**Background**
A small machine builder makes about 50 robot cells a year, each to order for one customer. It needs a fenced deburring cell with a six-axis arm, which it builds itself, for firms that machine long steel beams. Their people now deburr by hand and turn each beam over with the crane. The customers' own fitters look after the cell, and change its beam supports when a new type of beam comes.

**Goals**
- Deburr both broad faces of a beam in one loading, apart from the places where it is held, with at most 5 s lost between the faces.
- Take open, tray-shaped beams of 2010 x 380 x 141 mm and up to 300 kg. Rim height varies by ±1 mm, and edges lie up to 4 mm off their nominal line.
- Carry 60 kg at a tool flange to ISO 9409-1-125-6-M10.
- Change between at least eight cutting tools without a person.
- Catch the chips and up to 20 litres of coolant.
- Drop neither beam nor arm when air or power fails.

**Constraints**
- Floor plot 5.2 x 3.3 m, cabinets included, door shut. An overhead crane loads from one long side, through at least 2.2 m of clear width.
- The aisle on that side is 3 m deep and has no through traffic while the cell runs.
- Concrete slab without pits; anchors at most 120 mm deep; cell no heavier than 3 t without a beam.
- Supply 400 V, 12 kW, and air at 6 bar.
- Fence at least 1.8 m high; safety distances to ISO 13855.
- Beam supports must be exchangeable with hand tools.
- The maker is a steel fabrication and machining shop that buys in rough castings. It can't spread press tools or moulds over 50 cells, and its milling vice opens 150 mm.

## Design

**1. The crane gets the front, the arm the back**
The arm stands 1305 mm behind the middle of the beam. In front it would block the crane. At one end it would stand at least 1610 mm from the beam's middle, beyond the bearing stand. The far end would then be 1610 + 1005 = 2615 mm away, and the burr reaches 150 + 870 + 1022 + 275 = 2317 mm.

**2. The beam turns over, not the arm**
Working from below would put the arm where the chips fall. So a motor turns the clamped beam by 180° about an axis 900 mm high. At 60°/s that takes 3 s plus ramps.
- A drive at one end only would carry 300 x 9.81 x 1.145 = 3370 Nm of bending from the beam alone. A second stand with a self-aligning bearing, free to slide ±4 mm, halves the load instead.
- The beam's centre lies up to 250 mm off the axis, which asks 740 Nm. The fixture, estimated at 260 kg and 0.2 m, adds 510 Nm. The motor gives 12 x 125.21 x 0.8 = 1200 Nm continuously and the reducer takes 1600 Nm. The 1250 Nm occurs only as the beam passes upright, so the motor's short-term 36 x 125.21 x 0.8 = 3600 Nm covers it.

**3. Clamps that follow an uneven rim**
Rigid jaws would leave a gap on a low rim and jam on a high one. Each of eight jaws therefore rocks on its slide, and a die spring presses its roller down.
- Force: 13 mm x 32.3 N/mm x 66/45 = 616 N, and about 500 N on the lowest rim. A 300 kg beam hanging upside down pulls with 368 N per roller.
- The roller follows the rim from 1.6 mm low to 2.7 mm high.
- Two 63 mm cylinders push the beam against hardened stops, with 1870 N each. Friction at 0.2 is about 590 N.
- End locks and rod locks hold without air.
- Each stand is held by four M10 screws and two dowels, on a 2 mm shim, so fitters can exchange it.

The frame is 50 x 50 x 5 mm tube. With the beam resting on its outer pads, one side sags there by 736 x 318² x (3 x 2196 - 4 x 318) / (6 x 210,000 x 307,500) = 1 mm. The burr's 20 mm cutting length covers that.

**4. A riser brings the shoulder up to the work**
With the spindle upright, the beam's far corner needs 1424 mm of the 1892 mm between shoulder and wrist. From the floor it would need 1658 mm, much nearer full stretch. The riser is 558 mm high, a 300 mm square tube on eight M16 anchors set 100 mm deep. Axis 2's peak of 7800 Nm pulls about 4 kN on the outermost anchors.

**5. Weight at the far end is what the arm can't afford**
Base, turning frame and lower arm are ductile iron; the castings from the elbow on are A356. The forearm weighs an estimated 9 kg. In iron it would weigh about 15 kg more, and ask about 220 Nm more of axis 2. The three wrist motors sit behind the elbow, and two of them drive through nested shafts. Those two at the wrist would add 2 x 3.4 x 9.81 x 1.0 = 67 Nm to axis 3. The tool flange has the standard's 160 mm rim over 16 mm of its height only; over the full height it would weigh 0.6 kg more.

Worst cases, with 60 kg centred 275 mm from the wrist, the 13 kg spindle included:
- **Axis 1:** about 550 kg m² brought to 175°/s in 1 s asks 1.7 kNm; the drive is rated 1900 Nm and the reducer 1960 Nm.
- **Axis 2:** 60 x 9.81 x 2.167 = 1275 Nm at full stretch plus an estimated 1560 Nm for the arm itself, 2835 Nm in all; motor 28 x 141 x 0.8 = 3160 Nm, reducer 3136 Nm.
- **Axis 3:** 60 x 9.81 x 1.297 = 763 Nm plus an estimated 345 Nm for forearm and wrist, 1108 Nm in all; motor 1200 Nm continuous, reducer 1600 Nm.
- **Axis 4:** 60 x 9.81 x 0.275 = 162 Nm plus the wrist's own weight; drive 210 Nm, reducer 490 Nm. Its bearing sees about 830 Nm of tilting, and allows 1764 Nm.
- **Axis 5:** the same 162 Nm plus the wrist's own weight; drive 220 Nm, reducer 412 Nm.
- **Axis 6:** a load 150 mm off its axis asks 88 Nm; drive 130 Nm, reducer 245 Nm.

**6. A spindle that gives way**
A rigid spindle would gouge or miss an edge that lies 4 mm off. The bought 2.2 kW, 24,000 rpm spindle sits in an air-centred collar that tilts 1.2° either way: 282 x sin 1.2° = 5.9 mm at the burr. The rack has ten forks, one of them kept free for the tool in use.

**7. Chips and coolant**
The fixture sweeps a radius of 528 mm between trough walls 600 mm from the axis. The hopper leads to a slide-out pan of 796 x 472 x 68 mm inside, or 25.5 litres, with a slotted screen over its drain. The drain's lower edge lies 11 mm above the pan's floor and keeps back 4.1 litres, and the screen takes up 0.8. That leaves 25.5 - 4.1 - 0.8 = 20.6 litres; a drain 6 mm higher would leave only 18.3.

The 12 mm burr throws chips at 3.14 x 0.012 x 400 = 15 m/s, and the trough's top lies 258 mm below the beam's rim. So a guard of 2 mm sheet on the trough's front stands 47 mm above the rim, and 1 mm aluminium sheet closes the fence's mesh. A guard 102 mm above the rim would meet the spindle when the arm leans forward. The lower one stops chips that rise by less than 6° from the near rim, 413 mm away, or 3° from the far one, 793 mm away. Ten screws free the guard when fitters change the supports.

**8. People at an open loading side**
A gate would have to be opened and shut for every beam. A light curtain alone would need 1600 x 0.8 = 1280 mm before the fixture, and only about 270 mm lie between. So a laser scanner also watches the floor from 1600 x 0.8 + 1200 - 0.4 x 150 = 2420 mm before the fixture, about 2.1 m into the aisle. Two more scanners watch the floor inside.

The arm could reach past the fence. Its controller is therefore ordered with safety-rated limits, which stop the arm inside the fence and behind the fixture's front, and slow axes 2 and 3 near their stops to what these withstand.

**9. Lines**
Cables and hoses rise through a 57 mm bore in axis 1, then loop outside axes 2 and 3. Cooling water enters beside the terminal box, not through it. From the elbow on, spindle lead, air and water share a 28 mm conduit with free loops for the wrist. Air reaches the fixture through the tail shaft.

**Making**
- Seven arm castings: sand moulds, which suit 50 a year; 3 mm is left on faces to be milled.
- Covers, brackets, troughs, chip guard and fence sheets: laser-cut sheet, bent where needed.
- Bed, stands, riser and fixture: welded S235. Fixture pads, rail seats and riser pads are milled after welding, which takes out the distortion.
- The bed is a hollow box. Filling it with concrete would add 2.82 x 0.48 x 0.132 x 2400 = 430 kg and use up nearly all of the 3 t.
- Stand feet and spindle holder are 148 mm wide, to fit the vice.
- Spur gears: hobbed, case-hardened and ground.
- Bought: motors with brakes, reducers, spindle, collar, cylinders, guides, safety devices, controller and console.

**Assembly and service**
1. Anchor the bed and lay the floor ducts.
2. Line up the stocks on shims; hang trough, chip guard, drive and fixture.
3. Anchor the riser. Join reducer 1, base and turning frame, and set them on it.
4. Add motor 1, reducer 2, motor 2 and the lower arm.
5. Build wrist, forearm and elbow on the bench; lift them on as one.
6. Fit harness, brackets and spindle.
7. Add rack, fence and cabinets.

Hatches open the stocks, and grease plugs serve every gear room.

**Check**
- Both faces in one loading: missed in part, by about 90 mm near one end, where the fixture's hose duct crosses the back. The spindle holder's clearance at the beam's very ends is to be tested.
- 5 s between faces: to be tested. The turn takes about 3.5 s, which leaves 1.5 s for the arm to back off and return.
- Beam of 300 kg: met. The rollers press with at least 8 x 500 = 4000 N against 2943 N, and the turn asks 1250 of the reducer's 1600 Nm.
- Rim ±1 mm: met, -1.6 to +2.7 mm. Edges 4 mm off: met, 5.9 mm.
- 60 kg: to be tested. At full stretch axis 2 has about a tenth to spare and axis 3 only 1200 - 1108 = 92 Nm, both on estimated weights, so the arm's parts must be weighed.
- Flange: met. Bolt circle, threads, the 160 mm rim and the 80 H7 recess follow the standard. The spindle's adapter centres on dowels.
- Eight tools: met, ten.
- 20 litres: met, 20.6 without scooping, which leaves 0.6 for chips. Chips: missed in part. At the ends and toward the arm the beam's rim is deburred 258 mm above the trough's top, and what flies there falls on the floor inside the fence, to be swept up. Chips that rise more steeply than 3° to 6° can clear the guard and land in the aisle, where people must wear safety glasses; the steepest can clear the fence too. This stays open until the burr has a hood. The hopper's end slopes, at 14°, must be raked by hand.
- Air or power failure: locks and brakes are fitted; to be tested. The order must name brakes that hold 2835 / 141 = 20 Nm on axis 2 and 1250 / 125.21 = 10 Nm on the positioner.
- Plot: met, about 4.6 x 2.9 m. Opening: met, 2.47 m. Fence: met, 2.0 m. Anchors: met, 100 mm.
- 3 t: met by estimate, 2.56 t.
- 12 kW: to be tested. The motors' ratings add up to 19 kW, so the controller is set to hold the cell under 12 kW, which may slow the arm.
- Air at 6 bar: met at the fixture, where 2 x 1870 N push against 590 N of friction. The spindle's supplier must confirm 6 bar for its tool change.
- ISO 13855: to be tested; the 0.8 s stopping time must be measured. The field fits the aisle. The door needs 1280 mm too, and the arm may come closer, so the switch's supplier must confirm that its magnet locks the door until the drives rest.
- Exchangeable supports: missed in part. Clamp stands, stops and pins unbolt, but the pads on which the beam rests are welded to the frame.
- Vice and tooling: met, 148 of 150 mm; sheet is cut and bent without press tools.

Weak spots: the arm can reach past the fence, so the controller's safe zones must hold it in. The stops of axes 2 and 3 are sized for the drives' peak, not for a full-speed blow, so the speed they withstand must be worked out and set in the controller. The fence's sheets hide the cell from the console, so the operator must look in from the open side before each restart, and a second person must watch from there while a brake is released to free someone. The reducers' flanges are made to order, and a supplier must confirm them before any casting is machined.

**Next**
None of these changes is in the model that follows, and all hold up its release.
1. Screw and dowel the beam's rests to the frame. They stand out 125 mm past the inner rails, and all eight are milled in one plane on the welded frame. Still to be worked out are seats that hold new rests as stiffly, and level without another milling.
2. Move the hose duct's crossing past the beam's end. The duct is 50 mm wide, and only 33 mm lie between the beam's end and the valves, so a new place for valves or hoses has to be worked out.
3. Hood the burr. The shape of a brush-edged hood that catches the chips, yet clears jaws, fixture frame and tool rack, is still to be found.
4. Put clear polycarbonate in place of the aluminium sheet beside the console, so that the operator can see in.

design.py (build123d, millimetres) builds the pieces and their assembly, and ends with product, the parts list, where each made piece names the folder of its shop programs. Part 1 of 6:

FILE: design.py
"""Robotic deburring cell: six-axis arm with spindle, turn-over positioner, tool rack and fence."""
from collections import namedtuple
from contextlib import contextmanager
from math import acos, atan2, copysign, cos, degrees, hypot, pi, radians, sin, sqrt, tan

from build123d import *


# ---------------------------------------------------------------- sizes: arm
ARM_X, ARM_Y, RISER_H = 2000, 2140, 558
SHOULDER_OUT, SHOULDER_UP, LOWER_ARM, ELBOW_UP, FOREARM, WRIST_TO_FLANGE = 150, 570, 870, 210, 1000, 175
RANGES = {1: [-180, 180], 2: [-90, 150], 3: [-180, 75], 4: [-400, 400], 5: [-125, 120], 6: [-400, 400]}
STOCK = 3  # machining allowance on castings
LEAD = 0.5  # lead-in chamfer of seats and shaft ends
PLAY, WIDE_PLAY = 0.04, 0.15  # clearance of a ground pilot, and of a large turned one
TIGHT, SNUG = 0.02, 0.01  # interference of a press fit, and of a bearing seat
BOND = 0.02  # play of a keyed hub or a ring that retaining compound holds
DOWEL_ROOM = (1, 0.02)  # of a pair's second dowel, along its slot and across it
EDGE_BREAK, RIM_BREAK = 0.5, 1  # chamfers where a hand meets cut plate, and the rim of a face milled on a casting

Thread = namedtuple("Thread", "pitch clear head key")
THREADS = {3: Thread(0.5, 3.4, 5.5, 2.5), 4: Thread(0.7, 4.5, 7, 3), 5: Thread(0.8, 5.5, 8.5, 4), 6: Thread(1, 6.6, 10, 5),
           8: Thread(1.25, 9, 13, 6), 10: Thread(1.5, 11, 16, 8), 12: Thread(1.75, 13.5, 18, 10), 16: Thread(2, 17.5, 24, 14),
           20: Thread(2.5, 22, 30, 17)}
Key = namedtuple("Key", "width height over")  # by shaft, DIN 6885, in the low form on hollow shafts; over is the radius over the key
KEYS = {12: Key(4, 4, 7.5), 19: Key(6, 6, 12), 22: Key(6, 6, 13.5), 30: Key(8, 5, 16.9), 35: Key(10, 8, 20.5), 55: Key(16, 7, 29.8)}
KEY_L, TUBE_KEY_L, LONG_KEY_L, KEY_ROOM, GROMMET_D, HOSE_GROMMET_D = 10, 14, 16, 0.3, 22, 36
SHOULDER_D, SHOULDER_L, SHOULDER_M = 16, 40, 12  # shoulder screws, ISO 7379
WASHERS = {6: (6.4, 12, 1.6), 8: (8.4, 16, 1.6), 20: (21, 37, 3)}  # ISO 7089
TOOTHED_WASHER = (6.4, 11, 0.7)  # DIN 6798

Servo = namedtuple("Servo", "frame length flange notch pcd m pilot shaft shaft_l cap cap_l plug end_m")
LARGE = Servo(180, 200, 18, 33, 200, 12, 114.3, 35, 79, 104, 65, 36, 12)
MEDIUM = Servo(130, 188, 12, 22, 145, 8, 110, 22, 55, 78, 56, 32, 8)
SMALL = Servo(80, 112, 8, 14, 90, 5, 70, 19, 35, 62, 42, 28, 6)
STATOR_SHARE, PLUG_AT, PLUG_H, END_WASHER_T = 0.75, 0.55, 36, 4

# A reducer's z runs from the face of its hub; bolt rings are (circle, count, thread).
# Outside diameters, ratios and ratings are those of the named sizes. Lengths and bolt rings aren't the catalogue's:
# the units are ordered with hub and case finished to these sizes, which the parts list gives
Reducer = namedtuple("Reducer", "hub length case case_z flange flange_z case_bolts hub_bolts")
BRIDGE_T, BORE_CAP_T = 6, 6
RV200C = Reducer(250, 110, 290, (12, 100), 347, (43, 85), (320, 12, 12), (200, 9, 16))
RV320E = Reducer(245, 125, 284, (22, 112), 325, (65, 87), (304, 16, 12), (200, 12, 12))
RV160N = Reducer(165, 104, 202, (12, 92), 238, (30, 55), (222, 12, 8), (135, 9, 12))
RV50C = Reducer(170, 68, 182, (14, 66), 222, (22, 42), (204, 8, 8), (132, 9, 10))
RV42N = Reducer(112, 62, 133, (8, 56), 159, (32, 52), (146, 8, 6), (90, 6, 8))
RV25N = Reducer(94, 53, 113, (6, 47), 133, (14, 30), (123, 8, 5), (60, 6, 8))

FOOT, FOOT_T, FOOT_BOLTS, BASE_H, BASE_R, SKIRT_R = 440, 24, 380, 180, 200, 190
LUG_X, LUG_Y, LUG_Z = 232, 104, (251, 306)
BASE_WEB, HUB_1 = 115, 140  # underside and top of the web that carries reducer 1
BOX_W, BOX_Y, BOX_Z = 300, (225, 355), (5, 200)  # terminal box behind the base
BOX_MID, LID_Y, LID_BOLTS, BACK_BOLTS = 103, 290, (256, 96), (284, 150)
SOCKETS_AT = ((-68, 48), (68, 48), (-28, 94), (28, 94))  # x and z of power, signals, spindle and air
Shell = namedtuple("Shell", "flange barrel bolts")
LARGE_SHELL, SMALL_SHELL = Shell(42, 30, 32), Shell(33, 20, 24)  # round sockets; no plug of one size enters the other
ENTRY_FRAME, ENTRY_CUTOUT, ENTRY_BOLTS, ENTRY_AT = (147, 58, 17), (112, 36), (130, 32), (242, 60)  # cable entry, size 24B, in the box's inner wall
ENTRY_HOLES = ((-45, 0, 18), (32, 0, 12), (12, 4, 20), (-26, -8, 14), (47, -7, 6), (-12, 7, 14), (47, 7, 6))  # the three trunks, then the leads of motors 1 and 2
TUNNEL_X, WATER_Y, WATER_Z, WATER_D = 130, 204, (52, 84), 8  # the two water unions sit outside the box
TRUNK_SOCKET, TRUNK_CUTOUT, TRUNK_BOLTS = (113, 43, 90), (86, 35), (103, 32)  # heavy-duty connector, size 16B
BATTERY_PLUG, BATTERY_BOLTS, VENT_AT = (20, -14), 76, (8, 22)
TRAY_Z, TRAY_BOLTS, BOARD, BOARD_HOLES, BOARD_T, BOARD_X, STANDOFF_H = 150, 200, (110, 76), (100, 66), 1.6, 58, 8
SIGNAL_PLUG_Y, FEED_PLUG, AXIS_PLUG_Y, AXIS_PLUG_X = -24, (-40, -28), 28, [15 * (k - 2.5) for k in range(6)]  # on both boards
RELEASE_PLUG_X = 36  # the brake board's inlet from the console's key and buttons
GUARD_D, GUARD_BOLTS, DOME_IN, DOME_TOP, GUARD_TOP = 65, (84, 4, 6), 348, 365, 372
GUARD_SEAL_Z, PINION_WEB, PINION_BEARING_Z = 359, 372, 352
MODULE, BACKLASH = 2, 0.12
TEETH_1, TEETH_WRIST, TEETH_CROSS = (28, 98), (28, 74), (47, 31)
MOTOR_1_ANGLE, MOTOR_1_Z, GEAR_1_Z = 44, 455, (320, 342)
HUB_2, MOTOR_2_X, MOTOR_2_TILT, CHEEK_R = -141, 50, 22, 167
HUB_3, ELBOW_R = -125, 125
ARM_WALL, WEB_2, WEB_3, COVER_2, COVER_3 = 6, -165, -150, (-215, 290), (-270, 218)  # covers: x and diameter
BLOCK_WALL, SEAT_RING_X = 12, -124  # round the cores of the stop blocks; face of the ring round the seat of reducer 2
# height over axis 2, outer x, inner x, half width
ARM_ROWS = [(0, -200, -106, 164), (110, -207, -106, 146), (195, -224, -106, 120), (228, -229, -106, 111), (255, -232, -106, 107),
            (278, -234, -108, 105), (300, -235, -113, 105), (335, -238, -126, 105), (450, -262, -168, 105), (475, -265, -173, 105),
            (500, -266, -175, 105), (LOWER_ARM - 60, -266, -175, 105), (LOWER_ARM, -266, -175, 105)]
HARNESS_PADS, HARNESS_BOLTS = ((-240, 175), (-270, 530)), 104  # x and height of the two clamps
TRUNKS = ((-36, 18), (-17, 12), (28, 20), (-3, WATER_D), (9, WATER_D))  # place across the clamp and diameter: power, signals, spindle pack, water out and back
CONDUIT_D, CLIP_H = 28, 20  # the conduit holds the spindle's pack and both water hoses from the elbow on
BUFFER_H, STOP_BAR_X, STOP_BAR_T = 15, -124, 25
BUFFER_LUG_T, BUFFER_EAR_X = 40, -12  # depth of the lugs under the buffers of axis 2; back of the ear that carries the rear one
DOG_ANGLE, DOG_R, DOG_Z, DOG, DOG_SWING = 153, 215, 155, (28, 80, 20), 25  # the flip dog that stops axis 1 just past either end
BRACKET_T, GUIDE_T = 5, 6  # the hose brackets and guards bear 150 N at their tips
HUB_4, ELBOW_FRONT, ELBOW_WEB, ELBOW_BACK, MOTOR_PLATE_T, WRIST_MOTOR_ANGLE = -200, -220, -178, -52, 12, 55
PLATE_BOLT_R, PLATE_BOLT_ANGLES, PLATE_DOWEL_ANGLES = 85, (0, 100, 140, 180, 220, 260), (20, 200)
WHEEL_4_Y, WHEEL_5_Y, WHEEL_W, WHEEL_HOLES = -122, -104, 14, (104, 10, 22)  # rear faces, width and lightening holes of the wheels
PINION_FLOOR, PILOT_PIN_DEPTH, COUPLING_D, COUPLING_JAWS, COUPLING_HUB_L = -142, 14, 40, 10, 18
BRIDGE, BRIDGE_Y, BRIDGE_Z = (145, 100), -142, 183
SIDE_PAD_X, JUNCTION_AT, JUNCTION = 128, (-110, -150, 30), (80, 116, 62)
HUB_5, HUB_6, NOSE_R, NOSE_X, NOSE_FRONT, TUBE_D, BELL_R, CLIP_BOLTS = -56, -154, 40, 44, -41, 91, 111, 52
CONE_RIB = ((420, 46), (610, 80))  # y and radius of a rib's crest at either end
DRIVE_TUBE, TUBE_SEAT, DRIVE_SHAFT, TUBE_BEARING_Y, RING_SHIM = (32, 20), 30, 12, 47, 1
Ring = namedtuple("Ring", "bore outside width")
TUBE_BEARINGS, TUBE_SEAL = (Ring(30, 47, 9), Ring(30, 42, 7)), Ring(32, 42, 6)  # 6906 locates the drive tube, 6806 floats
SHAFT_BEARINGS = (Ring(12, 24, 6), Ring(12, 18, 4), Ring(12, 21, 5))  # 6901 locates the drive shaft, 6701 steadies its middle, 6801 floats
TUBE_FLOAT, SEAL_GAP, BULKHEAD_DEPTH, BULKHEAD_T = 2, 4, 38, 4
Mitre = namedtuple("Mitre", "module teeth face bore hub back key_at")
MITRE_5, MITRE_6 = Mitre(2, 30, 9, TUBE_SEAT, 44, 46, 38), Mitre(1.5, 20, 6, 12, 22, 23, 18)
CROSS_SEATS, CROSS_GEAR_X, CARTRIDGE_BOLTS, CARTRIDGE_END, FORK_GAP = (33, 60), (75, 87), (46, 4, 5), 69, 4
CROSS_HUB_L, RETAINER, RETAINER_BOLTS, WRIST_SEAL, END_CAP_D = 5, (21, 41, 3), (33, 3, 3), (60, 72, 8), 52
CROSS_HOLES = ((54, 6, 22), (35, 6, 11))  # lighten the cross wheel and its pinion
DISC_R, DISC_X, CAP_BOLTS, SNOUT_R, SNOUT_Y = 120, -112, (184, 6, 5), 82, -135
SIDE_X, SIDE_R, SIDE_COVER_T, CROSS_BOSS_D = (NOSE_X + FORK_GAP, 88), (60, 44), 17, 45
TOOL_BOLTS, TOOL_RECESS, TOOL_FLANGE_D, TOOL_RIM = (125, 6, 10), (80, 8), 160, 16  # ISO 9409-1-125-6-M10, recess H7; dowels centre the spindle's adapter
ADAPTER, HOLDER, HOLDER_BOLTS, SPINDLE_OUT = (165, 136, 20), (148, 161, 78), (132, 40), 80  # the holder is no wider than the vise opens
COLLAR_D, COLLAR_BOLTS, SPINDLE_D, SPINDLE_Z, BURR_TIP = 112, (128, 8, 5), 80, (-143, 158), -262
FLOAT_Z, FLOAT_TILT, SLEEVE_R = 20, 1.2, 47  # the collar's pivot and its tilt either way, 6 at the burr

# ---------------------------------------------------------------- sizes: positioner
BED_Y, AXIS_H = 835, 900
BED, BED_FOOT_T, BED_TOP, BED_FEET, FORK_X, FORK_Z = (2840, 500), 16, 156, (-1340, 0, 1340), 450, 85
PEDESTAL, PEDESTAL_X, STOCK_BOLTS = (230, 100), 1300, (140, 440)
STOCK_X, STOCK_W, STOCK_Z, STOCK_FACE_T, STOCK_SHEET, STOCK_TOP_T = (1200, 1390), 400, (278, 1035), 25, 8, 15
HATCH, HATCH_Z, TAIL_HATCH, TAIL_HATCH_Z, TAIL_CAP_D, EYE_AT = (125, 630), 685, (220, 310), 520, 184, (50, 150)
HOOD_W, HOOD_OUT, HOOD_BACK, HOOD_SLOPE, HOOD_BOLTS = 350, 135, 222, 36, 200
CUP_BOLTS, HEAD_SOCKET_Z, HEAD_SOCKET_Y, TAIL_FLOAT = (222, 6, 6), 420, 35, 4
TAIL_SEAL, TAIL_ENDS, TAIL_COVER_BOLTS, TAIL_SHAFT_L = Ring(70, 85, 8), (-24, 28), (126, 4, 5), 95
SHIM_T = 2  # nominal; ground or packed to suit when stocks and stands are lined up
SCANNER_AT, SCANNER_BOLTS = (1100, 95), 84  # the front scanner sits on the bed
SCANNER_STANDS, SCANNER_STAND_T = ((200, 1130, 90), (3490, 2570, 0)), 6  # two more stand on the floor: x, y and turn
FACEPLATE_D, FACEPLATE_T, HANGER_BOLTS = 380, 25, (240, 110)
FRAME_W, FRAME_TUBE, FRAME_TOP, INNER_RAIL_Y, INNER_RAIL_L = 850, 50, 180, 255, 620  # heights over the axis
FRAME_HOLES, JIG_T, COLUMN_W, COLUMN_H, STATION_Y = (480, 940), 12, 100, 34, -300
STAND_SCREWS, STAND_DOWELS = ((120, -62), (48, 8)), (120, 62)  # spacing and place of each pair; the screws come from below
STAND_FOOT = (148, 160)  # foot and pad are no wider than the vise opens
HOSE_DUCT, DUCT_TAPS = (50, 35, 975), (243, 627, 943)
STATIONS = ((145, 112, 1), (780, 758, -1))  # middle of the stand, middle of the jaw, side of the cylinder
JAW, JAW_Y, ROLLER_AT, ROLLER_D, GUIDE_H, RAIL_SEAT = (72, 105, 88), -262, (78, 70), 32, 28, (24, 1)
CYLINDER, CLAMP_BORE, CYLINDER_BOLTS, ROD_OUT, ROD_Z, STROKE = 56, 40, 40, 65, 57, 30
JAW_PLATE_T, JAW_PLATE_BOLTS, CARRIAGE_BOLTS = 8, (30, 22), 26
SLIDE, PIVOT_AT, PIVOT_BUSH, JAW_TOP_T = (43, 46, 74), (33, 64), (10, 12, 15), 8  # the slide's width, front and height inside the jaw
JAW_GAP, JAW_ROCK = 1.3, [-2, 3.5]  # the jaw rocks until its back meets the plate: the roller 1.6 down or 2.7 up
JAW_SPRING, SPRING_Y = (10, 20, 51), -33  # 64 free, 32.3 N/mm: 510 to 800 N at the roller, where a 300 kg beam hangs with 370 N
UPRIGHT, UPRIGHT_Y, PUSHER_X, PUSHER_Z, PUSHER_BOLTS = (56, 115, 15), -365, 850, 54, 76
JAW_SKIRT, PUSHER_STROKE, PUSHER_BACK, STOP_RAMP = 19, 30, 20, (8, 20)  # the pushers meet the beam 10 before their stroke ends
STOP_BLOCK, STOP_HOLES, STOP_PITCH, END_GAP, PIN_Y, PIN_SHANK, GUIDE_Y, VALVE_Y = (55, 100, 85), (45, 80), 28, 3, -130, 12, -290, -260
BEAM, BEAM_WALL, BEAM_RIBS = (2010, 380, 141), 12, (-600, -200, 200, 600)
TROUGH, TROUGH_Z, OUTLET, TROUGH_T, TROUGH_BOLTS = (2382, 1200), (235, 455, 975), (660, 448), 3, (314, 781)  # the knee clears the turning fixture
PAN, DRAIN_Z, SHEET = (800, 476, 70), 20, 2
CHIP_GUARD_Z, CHIP_GUARD_LIP, CHIP_GUARD_STEP = (895, 1280), (20, 14), 540  # on the trough's front: lower and upper edge (under the leaning spindle), folded lip, spacing of its screws
SCREEN, SCREEN_SLOT, SCREEN_PITCH = (792, 464, 42), (60, 3), (72, 28)

# ---------------------------------------------------------------- sizes: rack, fence, cabinets
RACK_AT, RACK_H, RACK_PLATE, RACK_PITCH, TOOL_X, FORK_HOLES = (730, 2025), 1000, (365, 615, 12), 125, 212, (-52, 36)
FORK_MOUTH, FORK_RELIEF = 28.4, (32, 10, -18, 18)  # the reliefs make spring fingers of the jaws: 20 N takes a tool in or out
FENCE_H, POST, PROFILE, SLOT, SLOT_DEPTH, PANEL_Z = 2000, 50, 40, 8.2, 12, 200
POSTS = [(700, 0), (0, 0), (0, 600), (0, 1700), (0, 2800), (1100, 2800), (2200, 2800), (3300, 2800), (3800, 2800),
         (3800, 2200), (3800, 1400), (3800, 300), (3800, 0), (3300, 0)]
FOOT_TURNS = [270, 0, 0, 0, 0, 270, 270, 270, 270, 0, 0, 0, 0, 270]
DOOR_BAY, DOOR_GAP, HINGE_Z, HANDLE_Z, CASTOR_AT = 9, 5, (328, 1080, 1852), (1030, 1145), 100
STILE_BOLTS, BRACKET_BOLT, FOOT_BOLT_Z, CROSS_STEP = HINGE_Z[::2], 168, (32, 88), 20  # holes along y lie a step higher than those along x
WIRE, MESH_PITCH, INFILL_PLAY, EDGE_WIRE_DEPTH = 4, 43, 3, 6.2
FENCE_SHEET_T, FENCE_SHEET_END, FENCE_SHEET_DROP = 1, 30, 12  # closes the mesh to chips; its screws' distance from the rails' ends, and its top edge's from the fence's top
ANCHOR_DEPTH, ANCHOR_HOLE, FENCE_ANCHOR_DEPTH = 100, 18, 65
CONTROLLER_AT, CONTROLLER, CONSOLE_AT, CONSOLE = (-415, 1470), (560, 560, 965), (-110, 2290), (420, 770, 950)
# Floor ducts, each (start, end, width): along the bed, and from there to headstock, tailstock, fence, rack and arm
DUCT_Y, DUCT_W, HEAD_DUCT_X, TAIL_DUCT_X, ARM_DUCT_X, RISE_Y, RISE_H, FLOOR_DUCT_H = 1345, 180, 495, 3465, 1600, 2680, 250, 28
FLOOR_RUNS = [((20, DUCT_Y), (TAIL_DUCT_X + 45, DUCT_Y), DUCT_W), ((HEAD_DUCT_X, 930), (HEAD_DUCT_X, DUCT_Y), 50), ((TAIL_DUCT_X, 1130), (TAIL_DUCT_X, DUCT_Y), 50),
              ((TAIL_DUCT_X, DUCT_Y - 75), (3700, DUCT_Y - 75), 30), ((RACK_AT[0] + 10, DUCT_Y), (RACK_AT[0] + 10, 1780), 40),
              ((ARM_DUCT_X, DUCT_Y), (ARM_DUCT_X, RISE_Y + 55), 110), ((ARM_DUCT_X, RISE_Y), (ARM_X, RISE_Y), 110)]
# Where the four trunks, the two water hoses and the arm's earth rise, and their diameters
RISERS = [(ARM_X + x, RISE_Y + y, d) for x, y, d in zip([x for x, _ in SOCKETS_AT] + [-180, -192, -210], (-2, 46, 18, 32, -32, -41, -49), (24, 12, 10, 12, WATER_D, WATER_D, 4))]

# ---------------------------------------------------------------- sizes worked out
SLAB = Pos(0, 0, ANCHOR_DEPTH)  # the anchors' tips are the lowest points
ARM = SLAB * Pos(ARM_X, ARM_Y, RISER_H)
SHOULDER = ARM * Pos(0, -SHOULDER_OUT, SHOULDER_UP)
ELBOW = SHOULDER * Pos(0, 0, LOWER_ARM + ELBOW_UP)
WRIST = ELBOW * Pos(0, -FOREARM, 0)
SPINDLE = WRIST * Pos(0, -WRIST_TO_FLANGE - ADAPTER[2] - SPINDLE_OUT, 0)
FLOOR = SLAB * Pos(ARM_X, BED_Y, 0)
TABLE = FLOOR * Pos(0, 0, AXIS_H)
RACK = SLAB * Pos(*RACK_AT, 0)
MOTOR_1_OUT, WRIST_MOTOR_OUT, CROSS_OUT = (MODULE * sum(t) / 2 for t in (TEETH_1, TEETH_WRIST, TEETH_CROSS))
MOTOR_PLATE_Y, FOREARM_END = ELBOW_BACK + MOTOR_PLATE_T, FOREARM + HUB_4 - RV50C.flange_z[1]
HUB_7, CUP_H = STOCK_X[0] - RV160N.flange_z[1], -HUB_3 - RV160N.flange_z[1] - STOCK_FACE_T
STOCK_MID, STOCK_GAP = (STOCK_X[0] + STOCK_FACE_T + STOCK_X[1] - STOCK_SHEET) / 2, STOCK_X[1] - STOCK_X[0] - STOCK_FACE_T - STOCK_SHEET
TROUGH_GAP = STOCK_X[0] - TROUGH[0] // 2 - TROUGH_T  # at each end, packed to suit the welded trough
STAND_TOP = FRAME_TOP + 3 * JIG_T + SHIM_T + COLUMN_H
JAW_Z, JAW_BACK, SPRING_FLOOR = GUIDE_H - RAIL_SEAT[1], JAW[1] / 2 + JAW_GAP, JAW[2] - JAW_TOP_T - JAW_SPRING[2]
STILE_L = FENCE_H - PANEL_Z
RAIL_STEP = (STILE_L - PROFILE) / 2
PANEL_MID = PANEL_Z + STILE_L / 2
DOOR_RAIL = POSTS[DOOR_BAY][1] - POSTS[DOOR_BAY + 1][1] - POST - 2 * PROFILE - 2 * DOOR_GAP

# ---------------------------------------------------------------- planes and patterns
WAYS = {"+X": (1, 0, 0), "-X": (-1, 0, 0), "+Y": (0, 1, 0), "-Y": (0, -1, 0), "+Z": (0, 0, 1), "-Z": (0, 0, -1)}
CUT = Mode.SUBTRACT


def on(way, x=0, y=0, z=0):
    """A plane through a point that looks along an axis. Sketches on +X read (y, z), on -Y (x, z), on +Z (x, y)."""
    return Plane((x, y, z), (0, 1, 0) if way[1] == "X" else (1, 0, 0), WAYS[way])


def at(plane, u=0, v=0, w=0, turn=0):
    """The plane shifted along its own axes and turned about its normal."""
    return Plane(plane.location * Pos(u, v, w) * Rot(0, 0, turn))


def back(plane):
    return Plane(plane.origin, plane.x_dir, -plane.z_dir)


def polar(r, angle):
    return r * cos(radians(angle)), r * sin(radians(angle))


def ring(plane, bolts, start=None):
    circle, count = bolts[:2]
    return [at(plane, *polar(circle / 2, (180 / count if start is None else start) + k * 360 / count)) for k in range(count)]


def corners(plane, w, h=None):
    return [at(plane, a * w / 2, b * (h or w) / 2) for a, b in ((1, 1), (-1, 1), (-1, -1), (1, -1))]


def pair(plane, w=0, h=0):
    return [at(plane, s * w / 2, s * h / 2) for s in (-1, 1)]


TOP, SIDE, FRONT = on("+Z"), on("+X"), on("-Y")


# ---------------------------------------------------------------- sketches
def disc(d, u=0, v=0):
    with BuildSketch() as s:
        with Locations((u, v)):
            Circle(d / 2)
    return s.sketch


def oblong(w, h, r=0, u=0, v=0, bevel=0):
    with BuildSketch() as s:
        with Locations((u, v)):
            RectangleRounded(w, h, r) if r else Rectangle(w, h)
        if bevel:
            chamfer(s.vertices(), bevel)
    return s.sketch


def slot(length, width, u=0, v=0, turn=0):
    with BuildSketch() as s:
        with Locations((u, v)):
            SlotOverall(length, width, rotation=turn)
    return s.sketch


def outline(*points):
    """A polygon; a third number rounds that corner."""
    area = sum(a[0] * b[1] - a[1] * b[0] for a, b in zip(points, points[1:] + points[:1]))
    with BuildSketch() as s:
        Polygon(*[p[:2] for p in (points if area > 0 else points[::-1])], align=None)
        for p in points:
            if len(p) > 2:
                fillet(s.vertices().sort_by_distance((*p[:2], 0))[0], p[2])
    return s.sketch


def pierced(sketch, places, d):
    return sketch - [disc(d, p.origin.X, p.origin.Y) for p in places]


def half_tooth(module, teeth, r, backlash=BACKLASH):
    """Half the angle that an involute tooth takes up at radius r, in radians."""
    pitch_r = module * teeth / 2
    roll = acos(min(pitch_r * cos(radians(20)) / r, 1))
    return (pi * module / 2 - backlash) / (2 * pitch_r) + tan(radians(20)) - radians(20) - tan(roll) + roll


def toothed(teeth):
    """A spur gear's outline, with a tooth on +x."""
    radii = [MODULE * (teeth / 2 + k) for k in (-1.25, -0.85, 0, 1)]
    halves = [degrees(half_tooth(MODULE, teeth, r)) for r in radii]
    halves[0] = halves[1] + degrees(0.2 * MODULE / radii[0])  # root fillet
    edges = []
    for k in range(teeth):
        a, b = ([polar(r, k * 360 / teeth + side * h) for r, h in zip(radii, halves)] for side in (-1, 1))
        edges += [Edge.make_line(a[0], a[1]), Edge.make_three_point_arc(*a[1:]), Edge.make_line(a[3], b[3]), Edge.make_three_point_arc(*b[:0:-1]),
                  Edge.make_line(b[1], b[0]), Edge.make_line(b[0], polar(radii[0], (k + 1) * 360 / teeth - halves[0]))]
    return Sketch([Face(Wire(edges))])


# ---------------------------------------------------------------- features
# Each works on the part being built. Those that a machine makes are listed in FEATURES, the piece's feature tree.
FEATURES = []


def listed(kind, **sizes):
    FEATURES.append(dict(kind=kind, **sizes))


def pad(plane, sketch, start, end, mode=Mode.ADD):
    extrude(plane.offset(start) * sketch, end - start, dir=plane.z_dir, mode=mode)


def block(x, y, z, r=0, mode=Mode.ADD):
    box = Solid.make_box(x[1] - x[0], y[1] - y[0], z[1] - z[0], Plane((x[0], y[0], z[0])))
    add(box.fillet(r, box.edges()) if r else box, mode=mode)


def spun(plane, *points, mode=Mode.ADD):
    """A half section of (radius, height) points, revolved about the plane's normal."""
    revolve(plane * (Plane.XZ * outline(*points)), Axis(plane.origin, plane.z_dir), mode=mode)


def lofted(plane, sections, mode=Mode.ADD):
    loft([(plane.offset(w) * s).face() for w, s in sections], ruled=True, mode=mode)


def as_cast(builder):
    listed("casting", shape=builder.part)


def plate(sketch, t):
    listed("flat", face=sketch.face(), t=t, bends=[])
    pad(TOP, sketch, 0, t)


def billet(x, y, z):
    listed("billet", box=list(zip(x, y, z)))
    block(x, y, z)


def sawn(sketch, length, mitres=(0, 0), **section):
    """A length of stock along z about its middle; mitred ends lean in toward +x."""
    listed("bar", face=sketch.face(), length=length, mitres=mitres, section=section)
    reach = [length / 2 + sketch.bounding_box().size.X * bool(mitre) for mitre in mitres]
    pad(TOP, sketch, -reach[0], reach[1])
    for end, mitre in zip((-1, 1), mitres):
        if mitre:
            split(bisect_by=Plane((0, 0, end * length / 2), z_dir=(tan(radians(mitre)), 0, end)), keep=Keep.BOTTOM)


def box_tube(w, h, wall, length, mitres=(0, 0)):
    sawn(oblong(w, h, 1.5 * wall) - oblong(w - 2 * wall, h - 2 * wall, 0.5 * wall), length, mitres, type="box", w=w, h=h, wall=wall, r=1.5 * wall)


def turned(*points):
    """A lathe piece about z from (diameter, z) points, anticlockwise; square outside corners get the lead-in chamfer."""
    half, broken = [Vector(d / 2, z) for d, z in points], []
    for before, p, after in zip(half[-1:] + half, half, half[1:] + half[:1]):
        a, b = (p - before).normalized(), (after - p).normalized()
        broken += [p - a * LEAD, p + b * LEAD] if p.X and a.cross(b).Z > 0.99 else [p]
    listed("turned", points=[(p.X, p.Y) for p in broken])
    spun(TOP, *[(p.X, p.Y) for p in broken])


def sink(places, *points):
    tool = Solid.revolve((Plane.XZ * outline(*points)).face(), 360, Axis.Z)
    add([p.location * tool for p in places], mode=CUT)


def drilled(places, d, depth):
    listed("drill", places=places, d=d, depth=depth)
    sink(places, (0, 0), (d / 2, 0), (d / 2, -depth), (0, -depth))


def cleared(places, m, depth):
    drilled(places, THREADS[m].clear, depth)


def counterbored(places, d, depth):
    listed("counterbore", places=places, d=d, depth=depth)
    sink(places, (0, 0), (d / 2, 0), (d / 2, -depth), (0, -depth))


def finished_hole(kind, places, d, core, depth, run_out):
    listed(kind, places=places, d=d, core=core, depth=depth, run_out=run_out)
    floor = [(core / 2, -depth), (core / 2, -depth - run_out), (0, -depth - run_out - core / 2 * tan(radians(31)))] if run_out else [(0, -depth)]
    sink(places, (0, 0), (d / 2, 0), (d / 2, -depth), *floor)


def tapped(places, m, depth, through=False):
    finished_hole("tap", places, m, m - THREADS[m].pitch, depth, 0 if through else 3 * THREADS[m].pitch)


def reamed(places, d, depth, through=True):
    finished_hole("ream", places, d, d - 0.2, depth, 0 if through else 0.6)


def dowel_seats(places, d, depth, through=True):
    """A reamed hole that locates, and a slot in line with it that only keeps the piece from turning."""
    hole, other = places
    plane, (length, width) = Plane(other.origin, other.origin - hole.origin, other.z_dir), (d + room for room in DOWEL_ROOM)
    reamed([hole], d, depth, through)
    listed("slot", places=[plane], w=length, h=width, depth=depth + LEAD * through)
    pad(plane, slot(length, width), -depth, 0, CUT)


def bored(plane, d, depth, lead=0):
    listed("bore", places=[plane], d=d, depth=depth, lead=lead)
    sink([plane], (0, 0), *([(d / 2 + lead, 0)] if lead else []), (d / 2, -lead), (d / 2, -depth), (0, -depth))


def seat(plane, d, depth):
    bored(plane, d, depth, LEAD)


def pocket(plane, w, h, depth, r=11):
    listed("pocket", places=[plane], w=w, h=h, r=r, depth=depth)
    pad(plane, oblong(w, h, r), -depth, 0, CUT)


def faced(plane, w, h=None):
    """Takes the casting's stock off down to the plane, over a circle or a rectangle."""
    pocket(plane.offset(STOCK), w, h, STOCK) if h else bored(plane.offset(STOCK), w, STOCK)


def contoured(plane, sketch, depth):
    listed("contour", places=[plane], face=sketch.face(), depth=depth)
    pad(plane, disc(2 * sketch.bounding_box().diagonal) - sketch, -depth, 0, CUT)


def edges_on(builder, lines):
    return [e for e in builder.edges() if any(line.distance_to(e @ 0.5) < 0.001 for line in lines)]


def deburred(builder, t, lines=None):
    """Breaks cut edges on both faces of a plate: the lines given on z = 0, or else its whole outline."""
    lines = lines or [builder.faces().sort_by(Axis.Z)[0].outer_wire()]
    listed("deburr", lines=lines, t=t)
    chamfer(edges_on(builder, lines + [Pos(0, 0, t) * line for line in lines]), EDGE_BREAK)


def broken_rim(builder, plane):
    """Chamfers the outline of the milled face that lies on the plane."""
    face = max((f for f in builder.faces().filter_by(plane) if plane.contains(f.center(), 0.001)), key=lambda f: f.area)
    flat = plane.to_local_coords(face)
    listed("rim", places=[plane], face=flat, d=max(flat.bounding_box().size), depth=RIM_BREAK)
    chamfer(face.outer_wire().edges(), RIM_BREAK)


def key_seat(shaft, z, length=KEY_L):
    """A closed keyway on +x of a shaft along z, DIN 6885."""
    width, height, over = KEYS[shaft]
    plane, depth = Plane((shaft / 2 + TIGHT, 0, z), (0, 0, 1), (1, 0, 0)), shaft / 2 + TIGHT - over + height
    listed("keyseat", places=[plane], w=length, h=width, depth=depth)
    pad(plane, slot(length, width), -depth, 0, CUT)


def keyway(shaft, start, end):
    width, _, over = KEYS[shaft]
    listed("keyway", w=width, to=over + KEY_ROOM, start=start, end=end, bore=shaft)
    block((0, over + KEY_ROOM), (-width / 2, width / 2), (start, end), mode=CUT)


def fitted_key(shaft, start, end):
    """The key that comes in a bought shaft."""
    width, _, over = KEYS[shaft]
    block((shaft / 2 - 2, over), ((PLAY - width) / 2, (width - PLAY) / 2), (start, end))


def hobbed(teeth, start, end):
    listed("teeth", module=MODULE, teeth=teeth, backlash=BACKLASH, start=start, end=end)
    pad(TOP, disc(MODULE * (teeth + 6)) - toothed(teeth), start, end, CUT)


def bend_radius(t):
    return 1.5 * t


def allowance(t, angle):
    return radians(abs(angle)) * (bend_radius(t) + 0.43 * t)


def setback(t, angle=90):
    """From a bend's outside corner back to its line in the flat."""
    return (bend_radius(t) + t) * tan(radians(abs(angle)) / 2) - allowance(t, angle) / 2


def folded(sketch, t, *bends):
    """Sheet on z = 0. A bend is (way to its flange, distance of its line from the origin, angle); outer ones come first."""
    listed("flat", face=sketch.face(), t=t, bends=bends)
    rest, done, up = Solid.extrude(sketch.face(), (0, 0, t)), [], Vector(0, 0, 1)
    for way, distance, angle in bends:
        out, arc = Vector(WAYS[way]), allowance(t, angle)
        near, far = (Plane(out * (distance + s * arc / 2), z_dir=out) for s in (-1, 1))
        done.append((way, rest.split(far, Keep.TOP)))
        rest = rest.split(near, Keep.BOTTOM)
        axis = Axis(near.origin + up * (t + bend_radius(t) if angle > 0 else -bend_radius(t)), out.cross(up) * angle)
        done = [(w, s.translate(-out * arc).rotate(axis, abs(angle)) if w == way else s) for w, s in done]
        done += [(way, Solid.revolve(f, abs(angle), axis)) for f in rest.faces() if abs((f.center() - near.origin).dot(out)) < 1e-4]
    add([rest, *(s for _, s in done)])


def flat_piece(sketch, t):
    with BuildPart() as p:
        plate(sketch, t)
    return p.part


def deburred_piece(sketch, t):
    with BuildPart() as p:
        plate(sketch, t)
        deburred(p, t)
    return p.part


def tube_piece(w, h, wall, length, mitres=(0, 0)):
    with BuildPart() as p:
        box_tube(w, h, wall, length, mitres)
    return p.part


# ---------------------------------------------------------------- standard parts
def hexagon(flats):
    return outline(*[polar(flats / sqrt(3), 60 * k) for k in range(6)])


def make_screw(m, length):
    head = THREADS[m].head / 2
    with BuildPart() as p:
        spun(TOP, (0, -length), (m / 2, -length), (m / 2, 0), (head, 0), (head, m), (0, m))
        pad(TOP, hexagon(THREADS[m].key), 0.45 * m, m, CUT)
    return p.part


def make_shoulder_screw():
    r, core, tip = (SHOULDER_D - PLAY) / 2, SHOULDER_M / 2, -SHOULDER_L - 1.5 * SHOULDER_M
    with BuildPart() as p:
        spun(TOP, (0, tip), (core, tip), (core, -SHOULDER_L), (r, -SHOULDER_L), (r, 0), (12, 0), (12, 11), (0, 11))
        pad(TOP, hexagon(8), 5, 11, CUT)
    return p.part


def make_sleeve(inside, outside, length):
    with BuildPart() as p:
        pad(TOP, disc(outside) - disc(inside), 0, length)
    return p.part


def make_inner_ring(bore, outside, width):
    return make_sleeve(bore, bore + 0.32 * (outside - bore), width)


def make_outer_ring(bore, outside, width):
    return make_sleeve(bore + 0.32 * (outside - bore) + 0.1, outside, width)


def make_aligning_ring(outer):
    """A ring of the self-aligning bearing 2212; its spherical raceway holds the two together."""
    with BuildPart() as p:
        pad(TOP, disc(110) - disc(60), 0, 28)
        add(Solid.make_sphere(48 + PLAY * outer, TOP.offset(14)), mode=CUT if outer else Mode.INTERSECT)
    return p.part


def make_dowel(d, length):
    with BuildPart() as p:
        spun(TOP, (0, 0), (d / 2 - 1, 0), (d / 2, 1), (d / 2, length - 1), (d / 2 - 1, length), (0, length))
    return p.part


def make_key(shaft, length):
    with BuildPart() as p:
        pad(SIDE, slot(length, KEYS[shaft].width, turn=90), -KEYS[shaft].height, 0)
    return p.part


def make_anchor(m, length):
    with BuildPart() as p:
        spun(TOP, (0, -length), (m / 2, -length), (0.35 * m, m - length), (m / 2, m - length), (m / 2, 0), (1.2 * m, 0), (1.2 * m, 2), (m / 2, 2), (m / 2, 1.6 * m), (0, 1.6 * m))
        pad(TOP, hexagon(1.5 * m), 2, m + 1)
    return p.part


def make_buffer(d):
    with BuildPart() as p:
        spun(TOP, (0, -10), (4, -10), (4, 0), (d / 2, 0), (d / 2, BUFFER_H, 3), (0, BUFFER_H))
    return p.part


def make_lip_seal(shaft, outside, width):
    lip, rim = shaft / 2 - 0.4, outside / 2 + 0.1
    with BuildPart() as p:  # as sold: its lip and its rim press
        spun(TOP, (lip + 2, 0), (rim, 0), (rim, width), (lip + 2, width), (lip + 2, 5), (lip, 2.5))
    return p.part


def make_bearing_damper():
    """A rubber tyre that hooks over both faces of a bearing's outer ring, and is squeezed in the tube's raw bore."""
    _, outside, width = SHAFT_BEARINGS[1]
    r, rim = outside / 2, DRIVE_TUBE[1] / 2 + 0.2
    with BuildPart() as p:
        spun(TOP, (r - 1, -1), (r, -1), (rim, 0), (rim, width), (r, width + 1), (r - 1, width + 1), (r - 1, width), (r, width), (r, 0), (r - 1, 0))
    return p.part


def make_grease_plug():
    with BuildPart() as p:
        spun(TOP, (0, -6), (2.4, -6), (3, -5.4), (3, 0), (0, 0))
        pad(TOP, hexagon(3), -3, 0, CUT)
    return p.part


def make_clinch_nut():
    with BuildPart() as p:
        spun(TOP, (2, -0.9), (2.7, -0.9), (2.7, 0), (3.95, 0), (3.95, 2), (2, 2))
    return p.part


def make_grommet(hole, t):
    r = hole / 2
    with BuildPart() as p:
        spun(TOP, (r - 4, -2), (r, -2), (r + 1.5, 0), (r, 0), (r, t), (r + 1.5, t), (r, t + 2), (r - 4, t + 2))
    return p.part


def make_trunk_socket():
    """With its coded plug latched on."""
    length, w, h = TRUNK_SOCKET
    with BuildPart() as p:
        pad(TOP, pierced(oblong(length, w, 4), corners(TOP, *TRUNK_BOLTS), 4.5), 0, 4)
        pad(TOP, oblong(78, 34), -16, 0)
        lofted(TOP, [(4, oblong(93, w, 5)), (55, oblong(93, w, 5)), (72, oblong(70, 36, 5))])
        pad(TOP, hexagon(28), 72, h)
    return p.part


def shell_body(shell):
    pad(TOP, pierced(oblong(shell.flange, shell.flange, 4), socket_bolts(TOP, shell), 4.5), 0, 4)
    pad(TOP, disc(shell.barrel), -16, 18)


def make_media_coupling():
    with BuildPart() as p:
        shell_body(LARGE_SHELL)
        drilled(ring(TOP.offset(18), (18, 4)), 4, 34)
    return p.part


def make_water_union():
    with BuildPart() as p:
        spun(TOP, (3, -20), (7, -20), (7, -12), (8, -12), (8, 5), (7, 5), (7, 16), (3, 16))
        pad(TOP, hexagon(19) - disc(6), 0, 5)
    return p.part


def make_entry_frame():
    """With a split grommet round each cable."""
    w, h, t = ENTRY_FRAME
    with BuildPart() as p:
        pad(TOP, pierced(oblong(w, h, 6), corners(TOP, *ENTRY_BOLTS), 5.5) - [disc(d, x, -z) for x, z, d in ENTRY_HOLES], 0, t)
    return p.part


def make_encoder_battery():
    with BuildPart() as p:
        pad(TOP, pierced(oblong(90, 36, 4), pair(TOP, BATTERY_BOLTS), 4.5), 0, 4)
        pad(TOP, oblong(64, 34, 4), 4, 32)
    return p.part


def make_box_vent():
    with BuildPart() as p:
        spun(TOP, (0, -6), (7, -6), (8.5, -3), (8, -3), (8, 0), (22, 0), (22, 6), (18, 6), (18, 32, 3), (0, 32))
    return p.part


def make_socket(shell):
    with BuildPart() as p:
        shell_body(shell)
        pad(TOP, disc(shell.barrel - 5) - oblong(3, 4, v=shell.barrel / 2 - 3), 8, 18, CUT)  # keyed mouth
    return p.part


# ---------------------------------------------------------------- servo motors: flange on z = 0, shaft down, plugs on +y
def motor_section(s):
    notches = [oblong(2 * s.notch, 2 * s.notch, s.notch / 4, *tuple(c.origin)[:2]) for c in corners(TOP, s.frame)]
    return oblong(s.frame, s.frame) - notches


def cooling_grooves(s, start, end):
    pad(TOP, Sketch() + [oblong(6, s.frame / 30, 0, side * s.frame / 2, k * s.frame / 14) for side in (-1, 1) for k in range(-2, 3)], start, end, CUT)


def make_stator(s):
    end = STATOR_SHARE * s.length
    with BuildPart() as p:
        pad(TOP, pierced(oblong(s.frame, s.frame, s.m), ring(TOP, (s.pcd, 4)), THREADS[s.m].clear), 0, s.flange)
        pad(TOP, disc(s.pilot - PLAY), -3, 0)
        pad(TOP, motor_section(s), s.flange, end)
        cooling_grooves(s, 2 * s.flange, end)
        plug = on("+Y", 0, s.frame / 2, PLUG_AT * s.length)
        pad(plug, oblong(s.plug + 10, s.plug + 10, 4), 0, 14)
        pad(plug, disc(s.plug), 14, PLUG_H)
        pad(TOP, disc(s.shaft + 0.1), -3, end, CUT)
        pad(TOP, disc(s.frame / 2 + 1), 2 * s.flange, end, CUT)  # air gap
        pad(TOP, disc(2 * s.shaft + 0.1), -0.1, s.flange + 0.1, CUT)
    return p.part


def make_ball_cage(s):
    return make_sleeve(s.shaft + 0.1, 2 * s.shaft, s.flange)  # the front bearing's balls in their cage


def make_brake(s):
    start = STATOR_SHARE * s.length
    with BuildPart() as p:
        pad(TOP, motor_section(s) - disc(s.shaft + 0.1), start, s.length)
        cooling_grooves(s, start, s.length - s.flange)
        pad(TOP, disc(0.6 * s.frame + 2), start, start + 8, CUT)  # room for the disc
    return p.part


def make_encoder(s):
    end = s.length + s.cap_l
    with BuildPart() as p:
        pad(TOP, pierced(disc(s.cap), ring(TOP, (s.cap + 1, 24)), 4), s.length, end)
        pad(on("+Y", z=end - 16), disc(20), 0, s.cap / 2 + PLUG_H / 2)
        pad(TOP, disc(s.cap - 16), s.length, s.length + 14, CUT)  # room for the code disc
    return p.part


def make_rotor(s):
    end = STATOR_SHARE * s.length
    with BuildPart() as p:
        pad(TOP, disc(s.shaft - BOND), -s.shaft_l, s.length + 10)
        pad(TOP, disc(s.frame / 2), 2 * s.flange + 4, end - 6)  # magnets
        pad(TOP, disc(0.6 * s.frame), end + 2, end + 7)  # brake disc
        pad(TOP, disc(s.cap - 22), s.length + 8, s.length + 10)  # code disc
        fitted_key(s.shaft, 2 - s.shaft_l, -0.3 * s.shaft_l)
        drilled([on("-Z", z=-s.shaft_l)], s.end_m, 2.5 * s.end_m)  # tapped centre hole, DIN 332 D
    return p.part


def make_end_washer(s):
    return make_sleeve(THREADS[s.end_m].clear, s.shaft + 7, END_WASHER_T)


# ---------------------------------------------------------------- cycloidal reducers
def make_reducer_case(r, shaft=0):
    with BuildPart() as p:
        pad(TOP, disc(r.case - PLAY), *r.case_z)
        if shaft:  # a bridge carries the input shaft's outer bearing
            pad(TOP, (oblong(r.case, 20) & disc(r.case - 2)) + disc(shaft + 14) - disc(shaft + 0.1), r.case_z[1], r.length + BRIDGE_T)
        pad(TOP, pierced(disc(r.flange), ring(TOP, r.case_bolts), THREADS[r.case_bolts[2]].clear), *r.flange_z)
        pad(TOP, disc(r.hub + PLAY), 0, r.length + 1, CUT)
    return p.part


def make_reducer_hub(r, bore, mouth=None, through_bolts=False, capped=False):
    m = r.hub_bolts[2]
    with BuildPart() as p:
        pad(TOP, disc(r.hub - PLAY), 0, r.length)
        pad(TOP, disc(bore), BORE_CAP_T if capped else 0, r.length, CUT)  # a cap keeps the grease in
        if mouth:
            pad(TOP, disc(mouth[0]), mouth[1], r.length, CUT)
            pad(TOP, disc(mouth[0] + 6), mouth[1] - 0.1, mouth[1] + 5.1, CUT)  # locating groove
        drilled(ring(back(TOP), r.hub_bolts), *((THREADS[m].clear, r.length) if through_bolts else (m, 2.5 * m)))
        if through_bolts:
            counterbored(ring(TOP.offset(r.length), r.hub_bolts), THREADS[m].head + 1, m + 1)
    return p.part


def make_input_gear(s, motor_z, d):
    """The reducer's own pinion, bored for the motor's shaft."""
    tip = motor_z - s.shaft_l
    with BuildPart() as p:
        pad(TOP, disc(d), 25, tip)
        pad(TOP, disc(s.shaft + 14), tip - 6, motor_z - 10)
        pad(TOP, disc(s.shaft), tip, motor_z, CUT)
        keyway(s.shaft, tip, motor_z)
    return p.part

def make_centre_gear():
    with BuildPart() as p:
        pad(TOP, disc(95), 85, 90)
        pad(TOP, disc(90), 85, GEAR_1_Z[0] - HUB_1)
        pad(TOP, toothed(TEETH_1[1]), GEAR_1_Z[0] - HUB_1, GEAR_1_Z[1] - HUB_1)
        pad(TOP, disc(86), GEAR_1_Z[1] - HUB_1, DOME_IN - HUB_1)
        pad(TOP, disc(80 - BOND), DOME_IN - HUB_1, DOME_IN + 10 - HUB_1)  # seat of the upper bearing
        pad(TOP, disc(70), 0, DOME_TOP, CUT)
    return p.part


def make_centre_tube():
    end = HUB_4 - WHEEL_4_Y
    with BuildPart() as p:
        pad(TOP, disc(55 - BOND) - disc(38), end, RV50C.length + BRIDGE_T)
        pad(TOP, disc(TUBE_BEARINGS[1].outside + PLAY / 2), end, end + TUBE_BEARINGS[1].width + TUBE_FLOAT, CUT)  # sliding seat of the drive tube's bearing
        fitted_key(55, end + 2, end + 22)
    return p.part


def make_input_shaft(g, start, collar, end):
    """The mitre gear sits against its collar."""
    with BuildPart() as p:
        pad(TOP, disc(g.bore - BOND), start, end)
        pad(TOP, disc(g.bore + 5), g.back, g.back + collar)
        fitted_key(g.bore, 2 * g.key_at - g.back + 1, g.back - 1)
    return p.part


def make_mitre_gear(g):
    """A stock mitre gear: its cone's apex at the origin, a tooth and the keyway on +x."""
    r, slant = g.module * g.teeth / 2, sqrt(0.5)
    cone, root = r / slant, 1.25 * g.module * slant
    toe = 1 - g.face / cone
    flank = [polar(q, degrees(half_tooth(g.module, g.teeth / slant, q, 0.15))) for q in (cone + k * g.module for k in (-1.6, -0.6, 0.2, 1))]
    heel = [Vector(r + (u - cone) * slant, side * v, r - (u - cone) * slant) for side in (1, -1) for u, v in flank[::side]]
    tooth = Solid.make_loft([Wire.make_polygon([q * f for q in heel]) for f in (toe + 0.01, 0.99)], True)
    with BuildPart() as p:
        spun(TOP, (0, toe * (r + root)), (toe * (r - root), toe * (r + root)), (r - root, r + root), (r - root - 2, r + root + 2),
             (g.hub / 2, r + root + 2), (g.hub / 2, g.back - 3), (g.hub / 2 - 2, g.back), (0, g.back))
        add([tooth.rotate(Axis.Z, k * 360 / g.teeth) for k in range(g.teeth)])
        pad(TOP, disc(g.bore), 0, g.back, CUT)
        keyway(g.bore, 0, g.back)
    return p.part


# ---------------------------------------------------------------- arm: faces that two pieces share
MOTOR_1 = on("+Z", *polar(MOTOR_1_OUT, MOTOR_1_ANGLE), MOTOR_1_Z)
AXIS_2 = on("+X", 0, -SHOULDER_OUT, SHOULDER_UP)
MOTOR_2 = at(AXIS_2, w=MOTOR_2_X, turn=180 + MOTOR_2_TILT)
LIFTING_LOOP = at(AXIS_2, -42, 170, -18, 14)
AXIS_3 = on("+X", z=-ELBOW_UP)
WRIST_MOTORS = [polar(WRIST_MOTOR_OUT, s * WRIST_MOTOR_ANGLE) for s in (1, -1)]  # (x, z) of motors 4 and 5
BLOCK_2, BLOCK_3 = ((-106, -60), (-35, 35), (182, 228)), ((-186, -122), (-156, -84), (-135, -85))  # stop blocks, from axes 2 and 3
BLOCK_ROOT_3 = ((-200, -150), (-110, -57), BLOCK_3[2])  # ties the front block into the arm's front wall and the rib behind it
REAR_BLOCK_3 = (BLOCK_3[0], (-18, 42), (-185, -135))
BUFFER_ROOM = BUFFER_H + 1
STOP_BAR, STOP_PAD = on("+X", STOP_BAR_X - STOP_BAR_T), on("-X", STOP_BAR_X, -82, -42)
STOP_BOLTS = pair(STOP_PAD, 0, 60)
DOG_PAD, STRIKER = (Plane(Rot(0, 0, DOG_ANGLE + turn) * on("+X", DOG_R, 0, DOG_Z).location) for turn in (0, 180))
BUFFERS_2 = [Plane(Pos(AXIS_2.origin) * Rot(angle, 0, 0) * on(way, -80, y, 205).location)
             for angle, way, y in ((RANGES[2][1], "+Y", BLOCK_2[1][0] - BUFFER_ROOM), (RANGES[2][0], "-Y", BLOCK_2[1][1] + BUFFER_ROOM))]
BUFFERS_3 = [Plane(Pos(AXIS_3.origin) * Rot(-angle, 0, 0) * on(way, STOP_BAR_X - STOP_BAR_T / 2, y, z).location)
             for angle, way, y, z in ((RANGES[3][1], "-Z", -140, BLOCK_3[2][1] + BUFFER_ROOM), (RANGES[3][0], "-Y", REAR_BLOCK_3[1][1] + BUFFER_ROOM, -160))]
BOX_BACK, BOX_TOP = on("+Y", 0, BOX_Y[1], BOX_MID), on("+Z", 0, LID_Y, BOX_Z[1])
ENTRY_PAD, WATER_PORTS = on("+Y", 0, *ENTRY_AT), [on("-X", -TUNNEL_X, WATER_Y, z) for z in WATER_Z]
SIDE_PAD, GUARD_PAD, JUNCTION_PAD = on("+X", SIDE_PAD_X, -120, -24), on("+Z", 116, -108, 46), on("-X", *JUNCTION_AT)
GUIDE_PAD, SADDLE_PAD, HOSE_PAD = on("+Y", -61, BRIDGE_Y + BRIDGE[1] / 2, 150), on("+Z", -100, -150, 138), on("-X", -84, 640)
RETAINER_PAD = on("+X", CROSS_SEATS[1] + 6, -CROSS_OUT)
ZERO_BOSS, CLIP_PADS = on("+X", -102, -100, 158), [on("+Z", 0, y, 56) for y in (393, 230)]
NOSE_BOSS, BELL_FLAT = (10, 6, NOSE_R + 4), (FOREARM_END - 31, 107)
SIDE_BOLTS = [(u, s * v) for u, v in ((48, 48), (-18, 53), (-70, 51)) for s in (-1, 1)]

FRAME_CLAMP, CLAMP_LUG, BASE_EARTH = on("+Z", -135, 50, 380), on("+Y", -135, LUG_Y + 17, 292), on("-X", -BOX_W / 2, 320, 40)
# Each gear room has an inlet and an outlet for its grease: the mouth, and the wall under it
GREASE_WAYS = {"Turning frame": [(on("-X", -138, 0, 315), 16), (on("+Z", -40, 88, DOME_TOP), 20), (at(MOTOR_2, 0, -104, -4), 58), (at(MOTOR_2, -120, 0, -MOTOR_2_X), 12)],
               "Elbow housing": [(at(AXIS_3, u, v, STOCK), 21) for u, v in ((78, 20), (20, -78))],
               "Motor plate": [(mouth, MOTOR_PLATE_T) for mouth in pair(on("+Z", -60, 0, MOTOR_PLATE_T), 0, 56)],
               "Forearm": [(on(way, x, y, s * z), wall) for x, y, z, wall in ((*NOSE_BOSS, 12), (0, *BELL_FLAT, 17)) for way, s in (("+Z", 1), ("-Z", -1))],
               "Tilting housing": [(Plane((0, -84, s * 44.3), (1, 0, 0), (0, 58, s * 40)), 20) for s in (-1, 1)],
               "Side cover": [(on("+Z", u, 0, SIDE_COVER_T), 6) for u in (-22, -58)],
               "Wrist cap": [(mouth, 5) for mouth in pair(TOP.offset(38), 80)],
               "Tail cover": [(mouth, 10) for mouth in pair(TOP.offset(WRIST_SEAL[2]), 0, 88)],
               "Motor cup": [(mouth, 16) for mouth in pair(TOP.offset(CUP_H), 170)]}

# At an axis' zero a two-pin gauge enters a reamed hole on either side of the joint
ZERO_HOLES = {"Base": [on("-X", -BASE_R, 0, 165)],
              "Turning frame": [on("-X", -SKIRT_R, 0, 254), at(AXIS_2, -80, 126)],
              "Lower arm": [ZERO_BOSS, on("+Y", -140, 97, LOWER_ARM)],
              "Elbow housing": [on("+Y", -58, ELBOW_R, -ELBOW_UP), on("-X", -ELBOW_R, -208)],
              "Forearm": [on("-X", -BELL_R, FOREARM_END - 12), on("-Z", HUB_5 + 3, 0, -78)],
              "Tilting housing": [on("-Z", -97, 0, -DISC_R), on("-Z", 0, -119, -SNOUT_R)],
              "Tool flange": [on("-Y", 0, -TOOL_FLANGE_D / 2, 10)],
              "Stock face": [on("+Y", 0, STOCK_Z[1] - AXIS_H, STOCK_FACE_T / 2)],
              "Faceplate": [on("+Y", 0, FACEPLATE_D / 2, FACEPLATE_T / 2)]}


def zero_holes(piece):
    finished_hole("gauge", ZERO_HOLES[piece], 6, 5.8, 8, 0.5)


def shoulder_holes(places, grip, through=False):
    """For shoulder screws that stand out by the grip."""
    depth = SHOULDER_L - grip
    reamed(places, SHOULDER_D, depth, False)
    tapped([p.offset(-depth) for p in places], SHOULDER_M, 22, through)


def grease_ways(piece):
    for mouth, wall in GREASE_WAYS[piece]:
        if wall > 12:
            drilled([mouth], 5, wall)
        tapped([mouth], 6, 8 if wall > 12 else wall, wall <= 12)


def plate_bolts(plane, angles=PLATE_BOLT_ANGLES):
    return [at(plane, *polar(PLATE_BOLT_R, a)) for a in angles]


def cover_bolts(plane, cover):
    return ring(plane, (cover[1] - 18, 6))


# ---------------------------------------------------------------- arm: castings
def make_base():
    with BuildPart() as p:
        pad(TOP, oblong(FOOT, FOOT, 22), -STOCK, FOOT_T + 2)
        spun(TOP, (0, FOOT_T), (216, FOOT_T), (211, 45, 30), (210, 75, 200), (BASE_R, 150), (BASE_R, BASE_H, 4), (0, BASE_H))
        for k in range(4):  # ribs toward the bolts
            rib = Plane(Rot(0, 0, 45 + 90 * k) * FRONT.location)
            lofted(rib, [(w, outline((190, 20), (246 - e, 20), (216 - e, 168 - e, 8), (190, 168 - e))) for w, e in ((-16, 6), (-10, 0), (10, 0), (16, 6))])
        pad(DOG_PAD, outline((-24, -36, 12), (24, -36, 12), (56, 10, 12), (56, 50, 5), (-56, 50, 5), (-56, 10, 12)), -28, DOG[2] + 1)
        swing = [oblong(DOG[0], 2 * DOG[1], v=DOG[1]).rotate(Axis.Z, a) for a in (-DOG_SWING, 0, DOG_SWING)]
        pad(DOG_PAD, disc(DOG[0] + 6) + swing, 0, DOG[2] + 2, CUT)  # the dog lies against either cheek
        block((-TUNNEL_X, TUNNEL_X), (140, BOX_Y[0] + 10), (BOX_Z[0], 176), 8)
        pad(FRONT, oblong(BOX_W, BOX_Z[1] + STOCK - BOX_Z[0], 5, v=(sum(BOX_Z) + STOCK) / 2), -BOX_Y[1] - STOCK, -BOX_Y[0])
        spun(TOP, (0, -STOCK), (199, -STOCK), (194, BASE_WEB - STOCK, 15), (0, BASE_WEB - STOCK), mode=CUT)
        spun(TOP, (0, 100), (29, 100), (29, HUB_1 + STOCK), (122, HUB_1 + STOCK), (122, 150), (134, 150), (136, 132, 4), (185, 132, 6), (186, 190), (0, 190), mode=CUT)
        pad(DOG_PAD, disc(36), -41, -20)
        block((14 - TUNNEL_X, TUNNEL_X - 14), (120, BOX_Y[0]), (20, 108), 10, CUT)  # cable tunnel
        pad(TOP, oblong(228, 100, 8, v=BOX_Y[0] - 51) - disc(2 * BASE_R + 4), 96, 162, CUT)
        block((-134, 134), (BOX_Y[0] + 10, BOX_Y[1] + 20), (16, 188), 8, CUT)
        pad(BOX_TOP, oblong(236, 84, 10), -20, 10, CUT)
        pad(ENTRY_PAD, oblong(ENTRY_FRAME[0] + 6, ENTRY_FRAME[1] + 6, 8), -10, STOCK)
        pad(ENTRY_PAD, oblong(*ENTRY_CUTOUT, 4), -30, STOCK, CUT)
        as_cast(p)
        faced(on("-Z"), FOOT + 24, FOOT + 24)
        faced(on("-Z", z=BASE_WEB), 232)
        seat(on("-Z", z=BASE_WEB), GUARD_D, 30)
        tapped(ring(on("-Z", z=BASE_WEB), GUARD_BOLTS), 6, 12)
        seat(on("+Z", z=150), RV200C.hub, 150 - HUB_1)
        cleared(ring(on("+Z", z=HUB_1), RV200C.hub_bolts), 16, HUB_1 - BASE_WEB)
        for place in corners(on("+Z", z=FOOT_T), FOOT_BOLTS):
            faced(place, 38)
        cleared(corners(on("-Z"), FOOT_BOLTS), 20, FOOT_T + 2)
        faced(BOX_TOP, BOX_W + 24, 160)
        tapped(corners(BOX_TOP, *LID_BOLTS), 5, 16, True)
        faced(BOX_BACK, BOX_W + 24, 224)
        tapped(corners(BOX_BACK, *BACK_BOLTS), 6, 14)
        faced(ENTRY_PAD, ENTRY_FRAME[0] + 20, ENTRY_FRAME[1] + 20)
        tapped(corners(ENTRY_PAD, *ENTRY_BOLTS), 5, 10)
        tapped(WATER_PORTS, 16, 14, True)
        tapped([BASE_EARTH], 6, 9)
        shoulder_holes([DOG_PAD], DOG[2] + 1, True)
        zero_holes("Base")
    return p.part
